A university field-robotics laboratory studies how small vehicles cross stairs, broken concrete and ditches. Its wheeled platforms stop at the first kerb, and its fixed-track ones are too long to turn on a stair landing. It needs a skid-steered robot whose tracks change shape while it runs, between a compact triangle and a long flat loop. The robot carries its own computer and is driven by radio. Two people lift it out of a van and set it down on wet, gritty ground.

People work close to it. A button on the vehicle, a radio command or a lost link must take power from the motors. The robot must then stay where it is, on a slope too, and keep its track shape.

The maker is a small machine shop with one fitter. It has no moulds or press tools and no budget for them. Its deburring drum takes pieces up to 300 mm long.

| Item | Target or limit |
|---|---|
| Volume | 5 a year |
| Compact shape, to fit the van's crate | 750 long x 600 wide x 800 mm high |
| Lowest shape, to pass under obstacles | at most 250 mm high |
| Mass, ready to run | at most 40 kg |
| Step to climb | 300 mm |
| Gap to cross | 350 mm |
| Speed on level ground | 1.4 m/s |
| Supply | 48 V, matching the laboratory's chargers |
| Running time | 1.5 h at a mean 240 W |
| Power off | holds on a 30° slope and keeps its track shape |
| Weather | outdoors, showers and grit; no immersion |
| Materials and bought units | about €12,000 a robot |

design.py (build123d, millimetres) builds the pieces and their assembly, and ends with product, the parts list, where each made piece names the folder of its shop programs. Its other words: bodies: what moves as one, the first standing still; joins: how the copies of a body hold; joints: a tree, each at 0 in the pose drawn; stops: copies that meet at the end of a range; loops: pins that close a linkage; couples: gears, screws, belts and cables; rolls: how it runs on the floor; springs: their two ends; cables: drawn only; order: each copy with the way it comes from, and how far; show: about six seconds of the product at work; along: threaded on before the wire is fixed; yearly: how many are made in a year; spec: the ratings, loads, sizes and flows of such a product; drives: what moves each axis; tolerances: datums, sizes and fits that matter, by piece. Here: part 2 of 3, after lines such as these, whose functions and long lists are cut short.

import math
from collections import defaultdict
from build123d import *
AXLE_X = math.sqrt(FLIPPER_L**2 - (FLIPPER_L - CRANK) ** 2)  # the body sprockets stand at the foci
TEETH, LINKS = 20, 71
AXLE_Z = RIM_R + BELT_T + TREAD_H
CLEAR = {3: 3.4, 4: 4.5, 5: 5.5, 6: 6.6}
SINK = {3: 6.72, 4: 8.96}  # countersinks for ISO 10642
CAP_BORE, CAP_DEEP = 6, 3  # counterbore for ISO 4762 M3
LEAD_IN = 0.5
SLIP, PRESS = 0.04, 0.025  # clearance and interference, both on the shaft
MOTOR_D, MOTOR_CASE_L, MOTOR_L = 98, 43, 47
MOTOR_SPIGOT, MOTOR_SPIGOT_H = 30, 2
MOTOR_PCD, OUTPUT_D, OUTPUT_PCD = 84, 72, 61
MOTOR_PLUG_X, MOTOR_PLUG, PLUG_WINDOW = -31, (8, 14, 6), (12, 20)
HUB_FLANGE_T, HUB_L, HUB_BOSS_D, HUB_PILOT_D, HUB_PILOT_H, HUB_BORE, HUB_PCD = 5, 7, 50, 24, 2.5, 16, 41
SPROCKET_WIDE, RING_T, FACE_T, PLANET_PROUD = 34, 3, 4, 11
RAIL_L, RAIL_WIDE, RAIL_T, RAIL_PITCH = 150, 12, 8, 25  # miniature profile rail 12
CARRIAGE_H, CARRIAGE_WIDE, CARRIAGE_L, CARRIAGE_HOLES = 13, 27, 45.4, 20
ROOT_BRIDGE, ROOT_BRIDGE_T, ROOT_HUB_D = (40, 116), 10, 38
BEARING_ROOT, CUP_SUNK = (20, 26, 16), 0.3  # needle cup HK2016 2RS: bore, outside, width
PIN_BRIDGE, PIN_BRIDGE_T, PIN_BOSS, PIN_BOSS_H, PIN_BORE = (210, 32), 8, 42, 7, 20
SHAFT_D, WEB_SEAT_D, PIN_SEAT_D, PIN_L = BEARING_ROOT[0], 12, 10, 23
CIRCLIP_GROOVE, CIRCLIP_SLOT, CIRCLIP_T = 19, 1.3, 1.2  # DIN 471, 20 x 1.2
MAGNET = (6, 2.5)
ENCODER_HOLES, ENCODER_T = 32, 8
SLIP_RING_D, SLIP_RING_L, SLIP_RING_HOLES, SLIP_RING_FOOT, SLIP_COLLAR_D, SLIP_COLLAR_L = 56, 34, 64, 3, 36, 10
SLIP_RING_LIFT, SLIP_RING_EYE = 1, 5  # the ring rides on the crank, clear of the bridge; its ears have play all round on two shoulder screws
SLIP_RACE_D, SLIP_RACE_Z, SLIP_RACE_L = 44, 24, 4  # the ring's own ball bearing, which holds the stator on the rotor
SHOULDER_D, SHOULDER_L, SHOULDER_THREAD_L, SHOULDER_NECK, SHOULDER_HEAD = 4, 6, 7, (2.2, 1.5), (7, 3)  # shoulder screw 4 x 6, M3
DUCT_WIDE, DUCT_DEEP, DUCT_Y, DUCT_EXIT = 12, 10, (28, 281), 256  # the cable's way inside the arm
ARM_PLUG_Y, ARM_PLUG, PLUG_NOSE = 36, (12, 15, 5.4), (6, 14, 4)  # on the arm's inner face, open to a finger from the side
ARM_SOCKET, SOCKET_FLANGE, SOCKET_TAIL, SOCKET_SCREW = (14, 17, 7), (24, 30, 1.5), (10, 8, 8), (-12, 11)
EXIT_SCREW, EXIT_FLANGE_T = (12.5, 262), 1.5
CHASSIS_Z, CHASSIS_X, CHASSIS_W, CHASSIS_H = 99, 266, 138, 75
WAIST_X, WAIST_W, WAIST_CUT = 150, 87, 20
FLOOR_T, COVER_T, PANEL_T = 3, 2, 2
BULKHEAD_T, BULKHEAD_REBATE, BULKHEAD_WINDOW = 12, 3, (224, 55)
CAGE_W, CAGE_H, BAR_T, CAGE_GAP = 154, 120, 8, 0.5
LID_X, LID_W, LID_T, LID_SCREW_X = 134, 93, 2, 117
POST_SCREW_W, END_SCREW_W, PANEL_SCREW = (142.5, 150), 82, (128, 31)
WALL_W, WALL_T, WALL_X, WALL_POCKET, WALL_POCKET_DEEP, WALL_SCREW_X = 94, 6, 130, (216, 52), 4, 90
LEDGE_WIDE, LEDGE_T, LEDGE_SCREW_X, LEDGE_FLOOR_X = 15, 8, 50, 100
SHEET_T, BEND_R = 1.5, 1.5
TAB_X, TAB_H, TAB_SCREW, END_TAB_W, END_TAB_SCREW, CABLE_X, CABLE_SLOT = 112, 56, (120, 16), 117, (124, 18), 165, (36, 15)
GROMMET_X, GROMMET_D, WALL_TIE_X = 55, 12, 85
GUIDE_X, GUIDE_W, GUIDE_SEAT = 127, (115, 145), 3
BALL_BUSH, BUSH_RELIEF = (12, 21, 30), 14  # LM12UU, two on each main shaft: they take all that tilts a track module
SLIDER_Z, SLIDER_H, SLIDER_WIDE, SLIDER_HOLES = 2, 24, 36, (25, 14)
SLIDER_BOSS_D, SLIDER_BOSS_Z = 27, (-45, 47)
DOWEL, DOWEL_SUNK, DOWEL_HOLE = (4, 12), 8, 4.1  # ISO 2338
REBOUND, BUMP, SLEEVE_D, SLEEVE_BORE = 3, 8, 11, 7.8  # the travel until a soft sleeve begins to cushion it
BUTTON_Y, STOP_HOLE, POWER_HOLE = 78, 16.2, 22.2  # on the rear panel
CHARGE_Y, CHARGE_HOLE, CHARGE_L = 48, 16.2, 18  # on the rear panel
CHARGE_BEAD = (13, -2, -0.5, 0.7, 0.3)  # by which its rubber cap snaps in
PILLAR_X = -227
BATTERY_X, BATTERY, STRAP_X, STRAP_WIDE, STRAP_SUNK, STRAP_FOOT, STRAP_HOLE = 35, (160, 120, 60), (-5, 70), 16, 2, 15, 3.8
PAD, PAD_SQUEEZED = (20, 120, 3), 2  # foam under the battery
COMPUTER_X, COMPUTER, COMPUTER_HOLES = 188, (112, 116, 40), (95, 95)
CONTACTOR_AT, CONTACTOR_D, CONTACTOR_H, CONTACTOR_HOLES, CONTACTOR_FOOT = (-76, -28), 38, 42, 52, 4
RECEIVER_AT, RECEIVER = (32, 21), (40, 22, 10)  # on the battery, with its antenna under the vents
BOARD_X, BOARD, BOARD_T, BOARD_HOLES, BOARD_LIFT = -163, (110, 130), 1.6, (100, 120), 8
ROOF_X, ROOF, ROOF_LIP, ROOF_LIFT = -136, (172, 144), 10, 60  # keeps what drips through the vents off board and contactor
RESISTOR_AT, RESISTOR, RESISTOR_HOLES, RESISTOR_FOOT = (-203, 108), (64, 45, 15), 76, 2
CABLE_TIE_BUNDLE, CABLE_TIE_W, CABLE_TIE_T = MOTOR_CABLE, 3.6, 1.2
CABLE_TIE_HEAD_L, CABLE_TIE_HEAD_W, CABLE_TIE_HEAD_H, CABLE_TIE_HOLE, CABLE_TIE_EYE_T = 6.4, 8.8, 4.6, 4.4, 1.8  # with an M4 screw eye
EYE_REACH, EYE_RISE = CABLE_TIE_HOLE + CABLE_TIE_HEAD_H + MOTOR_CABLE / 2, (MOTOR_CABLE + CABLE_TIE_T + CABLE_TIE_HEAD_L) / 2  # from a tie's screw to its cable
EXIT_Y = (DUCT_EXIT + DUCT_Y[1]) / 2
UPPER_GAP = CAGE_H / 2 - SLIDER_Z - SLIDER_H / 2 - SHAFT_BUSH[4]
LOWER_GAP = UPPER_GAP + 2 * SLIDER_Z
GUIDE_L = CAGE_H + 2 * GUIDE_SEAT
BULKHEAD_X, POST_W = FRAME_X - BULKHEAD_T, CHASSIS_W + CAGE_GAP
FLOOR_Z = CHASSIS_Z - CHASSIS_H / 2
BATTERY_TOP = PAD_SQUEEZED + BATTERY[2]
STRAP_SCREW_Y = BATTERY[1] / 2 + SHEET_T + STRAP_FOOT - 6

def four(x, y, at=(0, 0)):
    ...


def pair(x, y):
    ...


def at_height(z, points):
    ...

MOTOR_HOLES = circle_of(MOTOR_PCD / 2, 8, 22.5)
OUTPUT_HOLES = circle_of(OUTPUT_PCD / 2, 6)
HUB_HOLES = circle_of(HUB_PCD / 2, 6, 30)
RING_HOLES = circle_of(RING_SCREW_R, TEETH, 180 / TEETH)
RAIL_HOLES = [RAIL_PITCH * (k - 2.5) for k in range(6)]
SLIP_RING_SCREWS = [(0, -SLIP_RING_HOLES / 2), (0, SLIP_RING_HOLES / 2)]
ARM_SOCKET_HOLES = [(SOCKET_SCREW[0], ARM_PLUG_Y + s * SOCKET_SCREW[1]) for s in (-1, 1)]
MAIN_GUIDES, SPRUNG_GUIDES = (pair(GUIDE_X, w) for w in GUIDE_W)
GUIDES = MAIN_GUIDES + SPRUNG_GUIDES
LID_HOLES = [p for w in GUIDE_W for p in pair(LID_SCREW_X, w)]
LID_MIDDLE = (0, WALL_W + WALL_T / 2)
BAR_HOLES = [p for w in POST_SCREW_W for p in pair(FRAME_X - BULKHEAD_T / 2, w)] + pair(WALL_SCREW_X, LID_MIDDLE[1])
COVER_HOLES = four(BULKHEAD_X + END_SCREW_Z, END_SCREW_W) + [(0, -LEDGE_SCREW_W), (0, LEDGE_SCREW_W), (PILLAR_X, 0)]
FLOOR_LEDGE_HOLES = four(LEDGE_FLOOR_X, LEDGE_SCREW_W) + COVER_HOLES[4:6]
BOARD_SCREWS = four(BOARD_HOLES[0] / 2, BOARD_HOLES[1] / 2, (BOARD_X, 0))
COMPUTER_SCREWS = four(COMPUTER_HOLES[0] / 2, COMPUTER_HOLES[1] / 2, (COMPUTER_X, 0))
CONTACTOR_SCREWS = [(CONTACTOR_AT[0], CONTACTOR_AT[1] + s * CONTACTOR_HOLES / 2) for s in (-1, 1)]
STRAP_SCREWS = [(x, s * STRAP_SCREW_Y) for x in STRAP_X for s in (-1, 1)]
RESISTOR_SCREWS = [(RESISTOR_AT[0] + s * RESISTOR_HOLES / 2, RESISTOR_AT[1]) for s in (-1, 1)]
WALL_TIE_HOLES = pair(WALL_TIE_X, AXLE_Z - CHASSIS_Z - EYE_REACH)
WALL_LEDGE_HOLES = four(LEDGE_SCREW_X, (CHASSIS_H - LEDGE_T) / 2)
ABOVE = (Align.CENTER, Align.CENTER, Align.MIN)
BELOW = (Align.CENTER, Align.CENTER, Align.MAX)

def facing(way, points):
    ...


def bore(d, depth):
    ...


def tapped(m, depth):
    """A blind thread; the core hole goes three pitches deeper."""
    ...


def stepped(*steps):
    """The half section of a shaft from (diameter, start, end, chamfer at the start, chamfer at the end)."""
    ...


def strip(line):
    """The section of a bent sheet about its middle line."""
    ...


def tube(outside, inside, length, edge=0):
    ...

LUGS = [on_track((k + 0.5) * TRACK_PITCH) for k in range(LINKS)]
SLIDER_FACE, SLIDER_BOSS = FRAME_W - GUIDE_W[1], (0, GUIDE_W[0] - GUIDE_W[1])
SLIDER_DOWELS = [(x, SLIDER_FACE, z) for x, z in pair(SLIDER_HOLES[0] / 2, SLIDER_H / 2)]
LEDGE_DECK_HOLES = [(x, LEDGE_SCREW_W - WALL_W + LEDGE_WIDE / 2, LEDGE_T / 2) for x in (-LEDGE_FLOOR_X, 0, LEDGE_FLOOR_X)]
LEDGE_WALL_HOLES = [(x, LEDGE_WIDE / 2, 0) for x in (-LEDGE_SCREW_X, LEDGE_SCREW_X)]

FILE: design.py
def make_ledge():
    with BuildPart() as ledge:
        Box(2 * WALL_X, LEDGE_WIDE, LEDGE_T)
        with Locations(*LEDGE_DECK_HOLES):
            bore(3, LEDGE_T)
        with facing((0, 1, 0), LEDGE_WALL_HOLES):
            tapped(3, 8)
    return ledge.part


HALF_T = SHEET_T / 2
CORNER_SLANT = WAIST_W + WAIST_CUT - WALL_W + HALF_T
CORNER_LINE = [(TAB_X, WALL_W - HALF_T), (WAIST_X + HALF_T - CORNER_SLANT, WALL_W - HALF_T), (WAIST_X + HALF_T, WAIST_W + WAIST_CUT),
               (WAIST_X + HALF_T, CHASSIS_W - HALF_T), (BULKHEAD_X - HALF_T, CHASSIS_W - HALF_T), (BULKHEAD_X - HALF_T, END_TAB_W)]
CORNER_H, TAB_END = CHASSIS_H - 0.5, WALL_X + 1
CABLE_SLOTS = [CABLE_X, AXLE_X + MOTOR_PLUG_X]


def make_corner_wall():
    with BuildPart() as wall:
        extrude(strip(CORNER_LINE), amount=CORNER_H / 2, both=True)
        with Locations(*[(TAB_END, WALL_W, s * (CORNER_H + TAB_H) / 4) for s in (-1, 1)]):  # the tab passes between the ledges
            Box(40, 10, (CORNER_H - TAB_H) / 2, align=(Align.MAX, Align.CENTER, Align.CENTER), mode=Mode.SUBTRACT)
        with facing((0, 1, 0), [(TAB_SCREW[0], WALL_W, s * TAB_SCREW[1]) for s in (-1, 1)]):
            bore(CLEAR[4], SHEET_T)
        with facing((1, 0, 0), [(BULKHEAD_X, END_TAB_SCREW[0], s * END_TAB_SCREW[1]) for s in (-1, 1)]):
            bore(CLEAR[4], SHEET_T)
        with BuildSketch(Plane.XZ.offset(-CHASSIS_W)):
            with Locations(*[(x, 0) for x in CABLE_SLOTS]):
                SlotOverall(*CABLE_SLOT, rotation=90)
        extrude(amount=SHEET_T, mode=Mode.SUBTRACT)
    return wall.part


STRAP_LEG, STRAP_TOP = BATTERY[1] / 2 + 0.5 + HALF_T, BATTERY_TOP - STRAP_SUNK + HALF_T
STRAP_LINE = [(-STRAP_SCREW_Y - 6, HALF_T), (-STRAP_LEG, HALF_T), (-STRAP_LEG, STRAP_TOP), (STRAP_LEG, STRAP_TOP), (STRAP_LEG, HALF_T), (STRAP_SCREW_Y + 6, HALF_T)]


def make_battery_strap():
    with BuildPart() as strap:
        extrude(strip(STRAP_LINE), amount=STRAP_WIDE / 2, both=True)
        with facing((0, 1, 0), [(x, SHEET_T, 0) for x in (-STRAP_SCREW_Y, STRAP_SCREW_Y)]):
            bore(STRAP_HOLE, SHEET_T)
    return strap.part


ROOF_LINE = [(-ROOF[1] / 2, -ROOF_LIP), (-ROOF[1] / 2, HALF_T), (ROOF[1] / 2, HALF_T), (ROOF[1] / 2, -ROOF_LIP)]
ROOF_HOLES = [(y, x - ROOF_X) for x, y in BOARD_SCREWS]


def make_drip_roof():
    with BuildPart() as roof:
        extrude(strip(ROOF_LINE), amount=ROOF[0] / 2, both=True)
        with facing((0, 1, 0), [(x, SHEET_T, z) for x, z in ROOF_HOLES]):
            bore(STRAP_HOLE, SHEET_T)
    return roof.part


def make_control_board():
    with BuildPart() as board:
        with BuildSketch():
            RectangleRounded(*BOARD, 3)
            with GridLocations(*BOARD_HOLES, 2, 2):
                Circle(3.2 / 2, mode=Mode.SUBTRACT)
        extrude(amount=BOARD_T)
    return board.part


# Bought units
def make_motor_case():
    with BuildPart() as case:
        revolve(stepped((MOTOR_SPIGOT - SLIP, -MOTOR_SPIGOT_H, 0, LEAD_IN, 0), (MOTOR_D, 0, 9, 1, 0.5), (MOTOR_D, 9, MOTOR_CASE_L, 0.5, 1.5)), Axis.Z)
        with Locations((0, 0, MOTOR_CASE_L)):
            bore(OUTPUT_D + 0.1, 4)
        with Locations((0, 0, MOTOR_CASE_L - 3)):
            bore(MOTOR_D - 9, MOTOR_CASE_L - 13)
        with facing((0, 0, -1), at_height(0, MOTOR_HOLES)):
            bore(4, 8)
        with Locations((MOTOR_PLUG_X, 0, 0)):
            Box(*MOTOR_PLUG, align=BELOW)
    return case.part


def make_motor_rotor():
    with BuildPart() as rotor:
        revolve(stepped((MOTOR_D - 10, 10.2, MOTOR_CASE_L - 3.2, 0, 0), (OUTPUT_D, MOTOR_CASE_L - 3.2, MOTOR_L, 0, LEAD_IN),
                        (MOTOR_SPIGOT - SLIP, MOTOR_L, MOTOR_L + MOTOR_SPIGOT_H, 0, LEAD_IN)), Axis.Z)
        with Locations(*at_height(MOTOR_L, OUTPUT_HOLES)):
            bore(4, 9)
    return rotor.part


def rail_section(length, play):
    w, n, h = RAIL_WIDE / 2 + play, RAIL_WIDE / 2 - 1 + play, RAIL_T
    with BuildPart() as bar:
        with BuildSketch(Plane.YZ):
            with BuildLine():
                Polyline((0, -play), (w, -play), (w, h * 0.45), (n, h * 0.58), (n, h * 0.68), (w, h * 0.8), (w, h * 0.95 + play), (w - h * 0.05, h + play), (0, h + play), close=True)
            make_face()
            mirror(about=Plane.YZ)
        extrude(amount=length / 2, both=True)
    return bar.part


def make_rail():
    with BuildPart() as rail:
        add(rail_section(RAIL_L, 0))
        with Locations(*[(x, 0, RAIL_T) for x in RAIL_HOLES]):
            CounterBoreHole(3.5 / 2, 6 / 2, 4.5)
    return rail.part


def make_carriage():
    with BuildPart() as carriage:
        with Locations((0, 0, 3)):
            Box(32.4, CARRIAGE_WIDE, CARRIAGE_H - 3, align=ABOVE)
            Box(CARRIAGE_L, CARRIAGE_WIDE - 0.8, CARRIAGE_H - 3.5, align=ABOVE)  # end caps and seals
        add(rail_section(CARRIAGE_L, 0.15), mode=Mode.SUBTRACT)
        with Locations(*at_height(CARRIAGE_H, four(CARRIAGE_HOLES / 2, CARRIAGE_HOLES / 2))):
            bore(3, 3.5)
    return carriage.part


def make_slip_ring_stator():
    with BuildPart() as stator:
        with BuildSketch():
            SlotCenterToCenter(SLIP_RING_HOLES, 12, rotation=90)
            with Locations(*SLIP_RING_SCREWS):
                Circle(SLIP_RING_EYE / 2, mode=Mode.SUBTRACT)
        extrude(amount=SLIP_RING_FOOT)
        revolve(stepped((SLIP_RING_D, 0, SLIP_RING_L, 0, 1)), Axis.Z)
        Hole(ROOT_HUB_D / 2)  # room for the thrust washer and the circlip
        with Locations((0, 0, SLIP_RING_L)):
            bore(SLIP_RING_D - 8, SLIP_RING_L - 4)
        with BuildSketch(Plane.XY.offset(SLIP_RACE_Z)):
            Circle(SLIP_RING_D / 2)
            Circle(SLIP_RACE_D / 2, mode=Mode.SUBTRACT)
        extrude(amount=SLIP_RACE_L)
    return stator.part


def make_slip_ring_rotor():
    drum, race = SLIP_RING_D - 8.2, (SLIP_RACE_Z - 0.05, SLIP_RACE_Z + SLIP_RACE_L + 0.05)
    with BuildPart() as rotor:
        revolve(stepped((drum, 4.2, race[0], 0, 0), (SLIP_RACE_D - 0.1, *race, 0, 0), (drum, race[1], SLIP_RING_L - 1, 0, 0),
                        (SLIP_COLLAR_D, SLIP_RING_L - 1, SLIP_RING_L + SLIP_COLLAR_L, 0, LEAD_IN)), Axis.Z)
        Hole(SHAFT_D / 2)
        with facing((1, 0, 0), [(SLIP_COLLAR_D / 2, 0, SLIP_RING_L + SLIP_COLLAR_L / 2)]):
            bore(4, SLIP_COLLAR_D / 2)
    return rotor.part


PLUG_Z = ARM_PLUG[2] / 2 - ARM_SOCKET[2]


def plug_nose():
    with BuildPart() as nose:
        with Locations((PLUG_NOSE[0] / 2, 0, PLUG_Z)):
            Box(*PLUG_NOSE)
        chamfer(nose.edges().filter_by(Axis.X).group_by(Axis.Y)[-1], 1.2)  # the side that keys it
    return nose.part


def make_arm_socket():
    """Its tail lies in the arm's duct; the plug comes along x."""
    nose = plug_nose()
    with BuildPart() as socket:
        with BuildSketch():
            with Locations((SOCKET_SCREW[0] + SOCKET_FLANGE[0] / 2 - 4, 0)):
                RectangleRounded(*SOCKET_FLANGE[:2], 3)
            with Locations(*[(x, y - ARM_PLUG_Y) for x, y in ARM_SOCKET_HOLES]):
                Circle(CLEAR[3] / 2, mode=Mode.SUBTRACT)
        extrude(amount=-SOCKET_FLANGE[2])
        with Locations((PLUG_NOSE[0] - ARM_SOCKET[0] / 2, 0)):
            Box(*ARM_SOCKET, align=BELOW)
        Box(*SOCKET_TAIL, align=ABOVE)
        add(nose, mode=Mode.SUBTRACT)
    return socket.part


def make_arm_plug():
    nose = plug_nose()
    with BuildPart() as plug:
        with Locations((PLUG_NOSE[0] + ARM_PLUG[0] / 2, 0, PLUG_Z)):
            Box(*ARM_PLUG)
        add(nose)
    return plug.part


def make_battery_pad():
    with BuildPart() as pad:
        Box(*PAD, align=ABOVE)
    return pad.part


def make_cable_tie():
    r = CABLE_TIE_BUNDLE / 2
    with BuildPart() as tie:
        with Locations((-r - CABLE_TIE_T / 2, 0, -r - CABLE_TIE_HEAD_H / 2)):
            Box(CABLE_TIE_HEAD_L, CABLE_TIE_HEAD_W, CABLE_TIE_HEAD_H)
            fillet(tie.edges().filter_by(Axis.Z), CABLE_TIE_HEAD_L / 5)
            fillet(tie.faces().sort_by(Axis.Z)[0].edges(), CABLE_TIE_T / 3)
            Box(CABLE_TIE_T * 2, CABLE_TIE_W + 0.6, CABLE_TIE_HEAD_H, mode=Mode.SUBTRACT)  # the slot for the tail
            Box(CABLE_TIE_T, CABLE_TIE_W, CABLE_TIE_HEAD_H)  # the tail, cut flush
        with BuildSketch(Plane.XZ):  # the strap leaves the head sideways and comes back down into it
            Circle(r + CABLE_TIE_T)
            with Locations((-(r + CABLE_TIE_T) / 2, -(r + CABLE_TIE_T) / 2)):
                Rectangle(r + CABLE_TIE_T, r + CABLE_TIE_T)
            Circle(r, mode=Mode.SUBTRACT)
            with Locations((-r / 2, -r / 2)):
                Rectangle(r, r, mode=Mode.SUBTRACT)
        extrude(amount=CABLE_TIE_W / 2, both=True)
        if CABLE_TIE_HOLE:  # the screw eye below the head, its back flush with the head's side, so that the tail runs along the wall
            with BuildSketch(Plane((-r - CABLE_TIE_T / 2 - CABLE_TIE_HEAD_L / 2, 0, -r - CABLE_TIE_HEAD_H - CABLE_TIE_HOLE), (0, 1, 0), (1, 0, 0))):
                Circle(CABLE_TIE_HOLE)
                with Locations((0, CABLE_TIE_HOLE / 2 + 0.5)):
                    Rectangle(1.4 * CABLE_TIE_HOLE, CABLE_TIE_HOLE + 1)
                Circle(CABLE_TIE_HOLE / 2, mode=Mode.SUBTRACT)
            extrude(amount=CABLE_TIE_EYE_T)
    return tie.part


def make_encoder():
    with BuildPart() as reader:
        with BuildSketch():
            SlotCenterToCenter(ENCODER_HOLES, 10)
            with Locations(*pair(ENCODER_HOLES / 2, 0)):
                Circle(CLEAR[3] / 2, mode=Mode.SUBTRACT)
        extrude(amount=3)
        Cylinder(12, ENCODER_T, align=ABOVE)
        Cylinder(PIN_BORE / 2 - 0.1, 2, align=BELOW)
    return reader.part


def make_battery():
    with BuildPart() as pack:
        Box(*BATTERY, align=ABOVE)
        with Locations(*[(x - BATTERY_X, 0, BATTERY[2]) for x in STRAP_X]):
            Box(STRAP_WIDE + 0.4, BATTERY[1], STRAP_SUNK, align=BELOW, mode=Mode.SUBTRACT)
        chamfer(pack.edges().filter_by(Axis.X).filter_by(lambda e: e.center().Z > 1), 1.5)
    return pack.part


def make_computer():
    with BuildPart() as computer:
        with BuildSketch():
            RectangleRounded(*COMPUTER[:2], 6)
        extrude(amount=COMPUTER[2])
        with Locations((0, 0, COMPUTER[2])):
            with GridLocations(0, 8, 1, 13):
                Box(COMPUTER[0], 5, 8, align=BELOW, mode=Mode.SUBTRACT)  # cooling fins
        with facing((0, 0, -1), at_height(0, four(COMPUTER_HOLES[0] / 2, COMPUTER_HOLES[1] / 2))):
            bore(3, 7)
    return computer.part


def make_contactor():
    with BuildPart() as contactor:
        with BuildSketch():
            SlotCenterToCenter(CONTACTOR_HOLES, 12, rotation=90)
        extrude(amount=CONTACTOR_FOOT)
        revolve(stepped((CONTACTOR_D, 0, CONTACTOR_H, 0, 2)), Axis.Z)
        with Locations((0, -9, CONTACTOR_H), (0, 9, CONTACTOR_H)):
            Cylinder(4.5, 8, align=ABOVE)  # terminals
        with Locations((0, -CONTACTOR_HOLES / 2), (0, CONTACTOR_HOLES / 2)):
            Hole(CLEAR[3] / 2)
    return contactor.part


def make_brake_resistor():
    with BuildPart() as resistor:
        with BuildSketch():
            RectangleRounded(RESISTOR_HOLES + 10, RESISTOR[1], 2)
            with Locations(*pair(RESISTOR_HOLES / 2, 0)):
                Circle(CLEAR[3] / 2, mode=Mode.SUBTRACT)
        extrude(amount=RESISTOR_FOOT)
        Box(*RESISTOR, align=ABOVE)
    return resistor.part


def make_receiver():
    with BuildPart() as receiver:
        with BuildSketch():
            RectangleRounded(*RECEIVER[:2], 2)
        extrude(amount=RECEIVER[2])
    return receiver.part


def make_stop_body():
    with BuildPart() as body:
        Cylinder(10, 5, align=ABOVE)
        fillet(body.edges().group_by(Axis.Z)[-1], 1.2)
        Cylinder(8, 9.5, align=BELOW)
        with Locations((0, 0, 5)):
            bore(13.4, 5)
    return body.part


def make_stop_head():
    with BuildPart() as head:
        with Locations((0, 0, 13)):
            Cylinder(15, 14, align=ABOVE)
        fillet(head.edges().group_by(Axis.Z)[-1], 5)
        fillet(head.edges().group_by(Axis.Z)[0], 1.5)
        with Locations((0, 0, 4.2)):
            Cylinder(6.55, 20, align=ABOVE)
    return head.part


def make_stop_nut():
    with BuildPart() as nut:
        with Locations((0, 0, -PANEL_T)):
            Cylinder(10, 4, align=BELOW)
        with PolarLocations(10, 12):
            Hole(1)
        Hole(8)
    return nut.part


def make_stop_contacts():
    with BuildPart() as contacts:
        with Locations((0, 0, -9.5)):
            Box(20, 20, 6, align=BELOW)
        fillet(contacts.edges().filter_by(Axis.Z), 2)
        with Locations(*at_height(-15.5, pair(4.4, 0))):
            Box(8.5, 17.8, 12.5, align=BELOW)
        with Locations(*at_height(-28, four(4.4, 6.7))):
            Box(2.8, 0.5, 6, align=BELOW)
    return contacts.part


def make_switch_body():
    with BuildPart() as body:
        revolve(stepped((20, -30, -16, 0, 0), (22, -16, 0, 0, 0), (25, 0, 2.2, 0, 0.8)), Axis.Z)
        with Locations(*at_height(-30, [(-5.5, 0), (0, 0), (5.5, 0)])):
            Box(0.5, 2.8, 7, align=BELOW)
        with Locations((0, 0, 2.2)):
            bore(17.2, 5.6)
    return body.part


def make_switch_button():
    with BuildPart() as button:
        revolve(stepped((17, -0.3, 2.5, 0, 0.3)), Axis.Z)
    return button.part


def make_switch_nut():
    with BuildPart() as nut:
        with BuildSketch(Plane.XY.offset(-PANEL_T)):
            RegularPolygon(12.5, 6, major_radius=False)
            Circle(11.04, mode=Mode.SUBTRACT)
        extrude(amount=-3)
    return nut.part


def make_charge_socket():
    with BuildPart() as socket:
        revolve(stepped((13, -CHARGE_L, -12, 0.5, 0), (16, -12, 0, 0.5, 0), (21, 0, 2, 0, 0.5)), Axis.Z)
        with Locations((0, 0, 2)):
            bore(12, 10)
        revolve(stepped(CHARGE_BEAD), Axis.Z, mode=Mode.SUBTRACT)
    return socket.part


def make_charge_cap():
    with BuildPart() as cap:
        revolve(stepped(CHARGE_BEAD, (12, CHARGE_BEAD[2], 2, 0, 0), (19, 2, 3.5, 0, 0.5)), Axis.Z)
    return cap.part


# Standard parts
def screw(head, m, length):
    """ISO 4762 (cap), ISO 7380 (button), ISO 10642 (flat) or ISO 4026 (set)."""
    key = {"cap": {3: 2.5, 4: 3}, "button": {3: 2, 4: 2.5, 5: 3, 6: 4}, "flat": {3: 2, 4: 2.5}, "set": {4: 2}}[head][m]
    top = {"cap": m, "button": 0.55 * m}.get(head, 0)
    with BuildPart() as part:
        with BuildSketch(Plane.XZ):
            with BuildLine():
                shank = [(0, top), (0, -length), (0.39 * m, -length), (m / 2, 0.11 * m - length)]
                if head == "cap":
                    r = {3: 2.75, 4: 3.5}[m]
                    Polyline(*shank, (m / 2, 0), (r, 0), (r, 0.9 * m), (r - 0.1 * m, m), close=True)
                elif head == "button":
                    r = {3: 2.85, 4: 3.8, 5: 4.75, 6: 5.25}[m]
                    Polyline(*shank, (m / 2, 0), (r, 0), (r, 0.08 * m), (0.78 * r, 0.36 * m), (0.45 * r, top), close=True)
                elif head == "flat":
                    Polyline(*shank, (m / 2, (m - SINK[m]) / 2), (SINK[m] / 2, 0), close=True)
                else:
                    Polyline(*shank, (m / 2, 0), close=True)
            make_face()
        revolve(axis=Axis.Z)
        with BuildSketch(Plane.XY.offset(top)):
            RegularPolygon(key / 2, 6, major_radius=False)
        extrude(amount=-0.4 * m, mode=Mode.SUBTRACT)
    return part.part


def make_shoulder_screw():
    (neck_d, neck_l), (head_d, head_h) = SHOULDER_NECK, SHOULDER_HEAD
    with BuildPart() as part:
        revolve(stepped((3, -SHOULDER_THREAD_L, -neck_l, 0.3, 0), (neck_d, -neck_l, 0, 0, 0), (SHOULDER_D, 0, SHOULDER_L, 0.1, 0),
                        (head_d, SHOULDER_L, SHOULDER_L + head_h, 0, 0.3)), Axis.Z)
        with BuildSketch(Plane.XY.offset(SHOULDER_L + head_h)):
            RegularPolygon(1, 6, major_radius=False)
        extrude(amount=-head_h / 2, mode=Mode.SUBTRACT)
    return part.part


def hexagon(across, m, length):
    with BuildPart() as nut:
        revolve(stepped((1.18 * across, 0, length, 0.08 * across, 0.08 * across)), Axis.Z)
        with BuildSketch():
            RegularPolygon(across / 2, 6, major_radius=False, rotation=30)
        extrude(amount=length, mode=Mode.INTERSECT)
        Hole(m / 2)
    return nut.part


def bush(inside, outside, length, flange, t):
    with BuildPart() as part:
        revolve(stepped((outside, t - length, 0, 0.4, 0), (flange, 0, t, 0, 0.2)), Axis.Z)
        Hole(inside / 2)
    return part.part


def inner_ring(inside, outside, width, split):
    return tube(split, inside, width, 0.3)


def outer_ring(inside, outside, width, split):
    return tube(outside, split + 0.1, width, 0.3)


def make_root_bearing():
    inside, outside, width = BEARING_ROOT
    return tube(outside, inside + 0.03, width, 0.5)  # cup, needles and seals as one ring, with its running play


def make_ball_bush():
    inside, outside, length = BALL_BUSH
    return tube(outside, inside, length, 0.4)  # without its balls, seals and grooves


def key(wide, length, *depths):
    with BuildPart() as part:
        with BuildSketch():
            SlotOverall(length, wide)
        extrude(amount=wide)
    return part.part


def make_dowel():
    with BuildPart() as pin:
        revolve(stepped((DOWEL[0], 0, DOWEL[1], 0.4, 0.4)), Axis.Z)
    return pin.part


def make_roof_pillar():
    body = hexagon(5.5, 3, ROOF_LIFT)
    with BuildPart() as pillar:
        add(body)
        with Locations((0, 0, -6)):
            Cylinder(3 / 2, ROOF_LIFT - 2, align=ABOVE)  # the stud, and the core up to the thread in the top
    return pillar.part


def make_circlip():
    inner, lug, across = CIRCLIP_GROOVE / 2, 4, 3.8
    with BuildPart() as ring:
        with BuildSketch():
            with Locations((0, 0.5)):
                Circle(inner + 2.1)
            with Locations(*pair(across, -0.6 * inner)):
                Rectangle(lug, inner + lug, align=(Align.CENTER, Align.MAX))
            Circle(inner + lug, mode=Mode.INTERSECT)
            Circle(inner, mode=Mode.SUBTRACT)
            Rectangle(2 * across - lug, inner + 2 * lug, align=(Align.CENTER, Align.MAX), mode=Mode.SUBTRACT)
            with Locations(*pair(across, -10.9)):
                Circle(1, mode=Mode.SUBTRACT)
        extrude(amount=CIRCLIP_T)
    return ring.part


def make_magnet():
    with BuildPart() as magnet:
        revolve(stepped((MAGNET[0], 0, MAGNET[1], 0.2, 0.2)), Axis.Z)
    return magnet.part


def grommet(hole, inside, flange, wall):
    with BuildPart() as part:
        revolve(stepped((flange, -wall - 2, -wall, 0.6, 0), (hole, -wall, 0, 0, 0), (flange, 0, 2, 0, 0.6)), Axis.Z)
        Hole(inside / 2)
    return part.part


def slot_grommet(length, wide, wall):
    with BuildPart() as part:
        for z, t, lip in ((-wall - 1.5, 1.5, 2), (-wall, wall, 0), (0, 1.5, 2)):
            with BuildSketch(Plane.XY.offset(z)):
                SlotOverall(length + 2 * lip, wide + 2 * lip, rotation=90)
                SlotOverall(length - 3, wide - 3, rotation=90, mode=Mode.SUBTRACT)
            extrude(amount=t)
    return part.part


def make_arm_grommet():
    length, (ear_x, ear_y) = DUCT_Y[1] - DUCT_EXIT, EXIT_SCREW
    with BuildPart() as part:
        with BuildSketch():
            RectangleRounded(DUCT_WIDE - 0.2, length - 0.2, 4.4)
        extrude(amount=-4)
        with BuildSketch():
            RectangleRounded(DUCT_WIDE + 3, length + 3, 6)
            with Locations((0, ear_y - EXIT_Y)):
                SlotCenterToCenter(2 * ear_x, 8)
            with Locations(*pair(ear_x, ear_y - EXIT_Y)):
                Circle(CLEAR[3] / 2, mode=Mode.SUBTRACT)
        extrude(amount=EXIT_FLANGE_T)
        with BuildSketch():
            SlotOverall(length - 3, 9, rotation=90)
        extrude(amount=4, both=True, mode=Mode.SUBTRACT)
    return part.part


# Where each copy stands, the body that carries it, and the order in which it goes in
PLACES, BODIES = defaultdict(list), defaultdict(list, chassis=[])
JOINS, JOINTS, STOPS, LOOPS, COUPLES, SPRINGS, DRIVES, CABLES, ORDER = ([] for _ in range(9))
FLIP, UP, DOWN = Rot(180, 0, 0), Rot(-90, 0, 0), Rot(90, 0, 0)  # turn a piece's z to -z, to +y, to -y
X, Y, Z = Vector(1, 0, 0), Vector(0, 1, 0), Vector(0, 0, 1)
WORLD = Location()
MODULES = {"right": Pos(0, 0, AXLE_Z) * DOWN, "left": Pos(0, 0, AXLE_Z) * Rot(0, 0, 180) * DOWN}
CAGES = {"right": Pos(0, 0, CHASSIS_Z) * Rot(0, 0, 180), "left": Pos(0, 0, CHASSIS_Z)}
OVER = Rot(0, 180, 0)  # the bottom of a cage is its top, turned over
TORQUES = {"rated": 15, "peak": 30, "brake": True}  # of each motor at its sprocket; a flat flipper with its track asks 15
ENDS = [Plane((s * BULKHEAD_X, 0, CHASSIS_Z), x_dir=s * Y, z_dir=s * X).location for s in (1, -1)]


def spot(place, *point):
    return [round(v, 3) for v in (place * Pos(*point)).position]


def way(place, direction):
    return [round(v, 4) for v in (place * Pos(direction)).position - place.position]


def each(place, points, z=0, turn=WORLD):
    return [place * Pos(x, y, z) * turn for x, y in points]


def fit(piece, body, *places):
    names = [f"{piece}-{len(PLACES[piece]) + k + 1}" for k in range(len(places))]
    PLACES[piece] += places
    BODIES[body] += names
    return names


def put(steps, names, place=None, direction=Z, travel=40, **more):
    steps.append({"put": names, **({"from": way(place, direction), "travel": travel} if place else {}), **more})
    return names


def mount(steps, piece, body, places, travel=40, direction=Z, **more):
    """Copies that come in along their own z."""
    return put(steps, fit(piece, body, *places), places[0], direction, travel, **more)


def group(steps, name, inner, place, direction=Z, travel=60):
    steps.append({"group": name, "steps": inner})
    put(steps, ["@" + name], place, direction, travel)


def press(first, second):
    JOINS.extend([a, b, "press"] for a, b in zip(first, second * len(first) if len(second) == 1 else second))


def bearing(steps, name, shaft_body, housing_body, place, direction):
    inner, outer = fit(f"{name} inner ring", shaft_body, place), fit(f"{name} outer ring", housing_body, place)
    put(steps, inner + outer, place, direction)
    return {"inner": inner, "outer": outer}


def cable_ties(steps, body, places, screw="Button screw M4x10, thread lock"):
    """Each place is a screw hole on a face; the cable passes it along y, on the side of +x."""
    loop = Plane((EYE_REACH, 0, EYE_RISE), x_dir=Z, z_dir=X).location
    put(steps, fit("Cable tie", body, *[place * loop for place in places]), places[0], Z, 20)
    mount(steps, screw, body, [place * Pos(0, 0, CABLE_TIE_EYE_T) for place in places], 25)


def joint(name, kind, on, moves, at, axis, **more):
    JOINTS.append({"name": name, "type": kind, "on": on, "moves": moves, "at": at, "axis": list(axis), **more})

def build_chassis():
    body, floor = "chassis", Pos(0, 0, FLOOR_Z)
    under = floor * Pos(0, 0, -FLOOR_T)
    put(ORDER, fit("Floor", body, under))
    put(ORDER, fit("Bulkhead", body, *ENDS[:1]), ENDS[0], Z, 40)
    put(ORDER, fit("Bulkhead", body, *ENDS[1:]), ENDS[1], Z, 40)
    mount(ORDER, "Button screw M3x10, thread lock", body, each(under, COVER_HOLES[:4], 0, FLIP))
    for side, cage in CAGES.items():
        wall, steps = cage * Pos(0, WALL_W, 0) * Rot(0, 0, 180) * DOWN, []
        put(steps, fit("Waist wall", body, wall))
        for corner in (cage, cage * OVER):
            sheet = put(steps, fit("Corner wall", body, corner), corner, -Y, 60)
            JOINS.extend([name, *sheet, "snap"] for name in mount(steps, "Slot grommet", body, each(corner, [(x, CHASSIS_W) for x in CABLE_SLOTS], 0, UP), 20))
            mount(steps, "Button screw M3x6, thread lock", body, [corner * Pos(TAB_SCREW[0], WALL_W - SHEET_T, s * TAB_SCREW[1]) * DOWN for s in (-1, 1)], 20)
        put(steps, fit("Ledge", body, *[cage * Pos(0, WALL_W - LEDGE_WIDE / 2, s * (CHASSIS_H - LEDGE_T) / 2) for s in (-1, 1)]), cage, -Y)
        mount(steps, "Cap screw M3x12, thread lock", body, each(wall, WALL_LEDGE_HOLES, WALL_T))
        JOINS.append([*mount(steps, "Wall grommet", body, [wall * Pos(GROMMET_X, 0, WALL_T - WALL_POCKET_DEEP)]), steps[0]["put"][0], "snap"])
        cable_ties(steps, body, each(wall, WALL_TIE_HOLES, 0, Rot(0, 0, 90) * FLIP))
        mount(steps, "Lock nut M4", body, each(wall, WALL_TIE_HOLES, WALL_T - WALL_POCKET_DEEP))
        group(ORDER, f"{side} waist", steps, WORLD, Z, 130)
    mount(ORDER, "Button screw M3x10, thread lock", body, each(under, FLOOR_LEDGE_HOLES, 0, FLIP))
    for cage in CAGES.values():
        for corner in (cage, cage * OVER):
            mount(ORDER, "Button screw M3x6, thread lock", body, [corner * Pos(BULKHEAD_X - SHEET_T, END_TAB_SCREW[0], s * END_TAB_SCREW[1]) * Rot(0, -90, 0) for s in (-1, 1)], 20)

    mount(ORDER, "Board standoff", body, each(floor, BOARD_SCREWS), 90)
    mount(ORDER, "Button screw M3x6, thread lock", body, each(under, BOARD_SCREWS, 0, FLIP))
    mount(ORDER, "Control board", body, [floor * Pos(BOARD_X, 0, BOARD_LIFT)], 90)
    mount(ORDER, "Roof pillar", body, each(floor, BOARD_SCREWS, BOARD_LIFT + BOARD_T), 90)
    mount(ORDER, "Cover pillar", body, [floor * Pos(PILLAR_X, 0)], 100)
    mount(ORDER, "Contactor", body, [floor * Pos(*CONTACTOR_AT)], 100)
    mount(ORDER, "Computer", body, [floor * Pos(COMPUTER_X, 0)], 100)
    mount(ORDER, "Button screw M3x8, thread lock", body, each(under, [(PILLAR_X, 0)] + COMPUTER_SCREWS, 0, FLIP))
    mount(ORDER, "Button screw M3x12", body, each(under, CONTACTOR_SCREWS, 0, FLIP))
    mount(ORDER, "Lock nut M3", body, each(floor, CONTACTOR_SCREWS, CONTACTOR_FOOT), 100)
    mount(ORDER, "Brake resistor", body, [floor * Pos(*RESISTOR_AT)], 100)
    mount(ORDER, "Button screw M3x10, thread lock", body, each(under, RESISTOR_SCREWS, 0, FLIP))
    mount(ORDER, "Lock nut M3", body, each(floor, RESISTOR_SCREWS, RESISTOR_FOOT), 100)
    JOINS.extend([pad, "Floor-1", "glue"] for pad in mount(ORDER, "Battery pad", body, each(floor, [(x, 0) for x in STRAP_X]), 100))
    battery = mount(ORDER, "Battery", body, [floor * Pos(BATTERY_X, 0, PAD_SQUEEZED)], 100)
    JOINS.append([*mount(ORDER, "Radio receiver", body, [floor * Pos(*RECEIVER_AT, BATTERY_TOP)]), *battery, "glue"])  # hook-and-loop tape, so that it comes off
    put(ORDER, fit("Battery strap", body, *[floor * Pos(x, 0) * Rot(0, 0, 90) * DOWN for x in STRAP_X]), WORLD, Z, 100)
    mount(ORDER, "Button screw M3x10, thread lock", body, each(under, STRAP_SCREWS, 0, FLIP))
    mount(ORDER, "Lock nut M3", body, each(floor, STRAP_SCREWS, SHEET_T), 100)

    front, rear = (end * Pos(0, 0, BULKHEAD_T - BULKHEAD_REBATE) for end in ENDS)
    mount(ORDER, "Front panel", body, [front])
    steps, stop, switch = [], rear * Pos(BUTTON_Y, 0, PANEL_T), rear * Pos(-BUTTON_Y, 0, PANEL_T)
    put(steps, fit("Rear panel", body, rear))
    put(steps, fit("Stop button body", body, stop) + fit("Stop button head", "stop button", stop), rear)
    mount(steps, "Stop button nut", body, [stop], 30, -Z)
    mount(steps, "Stop button contacts", body, [stop], 30, -Z)
    put(steps, fit("Power switch body", body, switch) + fit("Power switch button", "power switch", switch), rear, Z, 50)
    mount(steps, "Power switch nut", body, [switch], 50, -Z)
    charge = rear * Pos(-CHARGE_Y, 0, PANEL_T)
    JOINS.append([*put(steps, fit("Charge socket", body, charge) + fit("Charge socket cap", body, charge), rear), "snap"])
    mount(steps, "Charge socket nut", body, [charge], 30, -Z)
    group(ORDER, "rear panel", steps, rear)
    for place in (front, rear):
        mount(ORDER, "Button screw M4x10, thread lock", body, each(place, four(*PANEL_SCREW), PANEL_T))
    joint("stop button", "slide", body, "stop button", spot(stop, 0, 0, 27), X, range=[0, 4])
    joint("power switch", "slide", body, "power switch", spot(switch, 0, 0, 2.2), X, range=[0, 3])


def build_suspension(side):
    body, frame, cage, name = "chassis", f"{side} frame", CAGES[side], f"{side} suspension"

    def close(end):
        bar = end * Pos(0, 0, CAGE_H / 2)
        mount(ORDER, "Suspension bar", body, [bar])
        mount(ORDER, "Cap screw M3x12, thread lock", body, each(bar, BAR_HOLES, BAR_T - CAP_DEEP))
        mount(ORDER, "Suspension plate", body, [bar * Pos(0, 0, BAR_T)])
        mount(ORDER, "Button screw M3x8, thread lock", body, each(bar, LID_HOLES, BAR_T + LID_T))
        mount(ORDER, "Button screw M3x16, thread lock", body, each(bar, [LID_MIDDLE], BAR_T + LID_T))
        return each(bar, GUIDES, BAR_T + LID_T)

    lower = close(cage * OVER)
    mount(ORDER, "Main guide shaft", body, each(cage, MAIN_GUIDES, -GUIDE_L / 2), 140)
    shafts = mount(ORDER, "Guide shaft", body, each(cage, SPRUNG_GUIDES, -GUIDE_L / 2), 140)
    mount(ORDER, "Button screw M4x16, thread lock", body, lower)
    rebound = mount(ORDER, "Rebound sleeve", body, each(cage, SPRUNG_GUIDES, -CAGE_H / 2), 140)
    low = mount(ORDER, "Lower spring", body, each(cage, SPRUNG_GUIDES, -CAGE_H / 2), 140)
    bushes = []
    for k, (x, w) in enumerate(SPRUNG_GUIDES):
        place, steps = cage * Pos(x, w, SLIDER_Z - SLIDER_H / 2), []
        block = put(steps, fit("Suspension block", frame, place))
        bushes.append([mount(steps, "Guide bush", frame, [place * Pos(0, 0, z) * turn], 60)[0] for z, turn in ((0, FLIP), (SLIDER_H, WORLD))])
        press(bushes[k] + mount(steps, "Dowel", frame, [place * Pos(p) * UP * Pos(0, 0, -DOWEL_SUNK) for p in SLIDER_DOWELS], 20), block)
        for z, turn in zip(SLIDER_BOSS_Z, (FLIP, WORLD)):
            JOINS.append([*mount(steps, "Ball bush", frame, [place * Pos(*SLIDER_BOSS, z) * turn * Pos(0, 0, -BALL_BUSH[2])]), *block, "glue"])
        group(ORDER, f"{side} block {k + 1}", steps, WORLD, Z, 130)
    bump = mount(ORDER, "Bump sleeve", body, each(cage, SPRUNG_GUIDES, CAGE_H / 2 - UPPER_GAP + BUMP), 60)
    high = mount(ORDER, "Upper spring", body, each(cage, SPRUNG_GUIDES, CAGE_H / 2 - UPPER_GAP), 60)
    mount(ORDER, "Button screw M4x16, thread lock", body, close(cage))
    press(rebound + bump, shafts * 2)
    for (x, w), a, b in zip(SPRUNG_GUIDES, low, high):
        SPRINGS.append({"copy": a, "from": [body, spot(cage, x, w, -CAGE_H / 2)], "to": [frame, spot(cage, x, w, LOWER_GAP - CAGE_H / 2)]})
        SPRINGS.append({"copy": b, "from": [frame, spot(cage, x, w, CAGE_H / 2 - UPPER_GAP)], "to": [body, spot(cage, x, w, CAGE_H / 2)]})
    joint(name, "slide", body, frame, spot(cage, 0, GUIDE_W[1], SLIDER_Z), Z, range=[-REBOUND, BUMP])
    STOPS.append({"joint": name, "at": -REBOUND, "between": [bushes[0][0], rebound[0]]})
    STOPS.append({"joint": name, "at": BUMP, "between": [bushes[0][1], bump[0]]})


def in_mesh(centre, holes_at, sense=1):
    """The turn of a sprocket that has a tooth gap on a lug and its windows nearest to holes_at."""
    normal = [n for c, n in LUGS if (c - Vector(*centre)).length < 1e-6][1] * sense
    return min((normal + 360 / TEETH * k for k in range(TEETH)), key=lambda a: abs((a - holes_at + 30) % 60 - 30))


def fit_motor(steps, fixed, turning, place, turn):
    rotor = place * Rot(0, 0, turn)
    return put(steps, fit("Motor case", fixed, place) + fit("Motor rotor", turning, rotor), place, Z, 60), rotor


def fit_sprocket(steps, piece, body, rotor, proud):
    hub = rotor * Pos(0, 0, MOTOR_L)
    mount(steps, "Motor hub", body, [hub])
    mount(steps, "Flat screw M4x12, thread lock", body, each(hub, OUTPUT_HOLES, HUB_FLANGE_T))
    place = hub * Pos(0, 0, HUB_L + FACE_T - SPROCKET_WIDE - proud)
    wheel = mount(steps, piece, body, [place], 70)
    mount(steps, "Flat screw M4x10, thread lock", body, each(place, HUB_HOLES, SPROCKET_WIDE + proud))
    return wheel[0], place


def close_sprocket(body, place):
    """The ring goes on once the track's lugs lie in the tooth gaps."""
    mount(ORDER, "Sprocket ring", body, [place * Pos(0, 0, SPROCKET_WIDE - RING_T)])
    mount(ORDER, "Flat screw M3x10, thread lock", body, each(place, RING_HOLES, SPROCKET_WIDE))
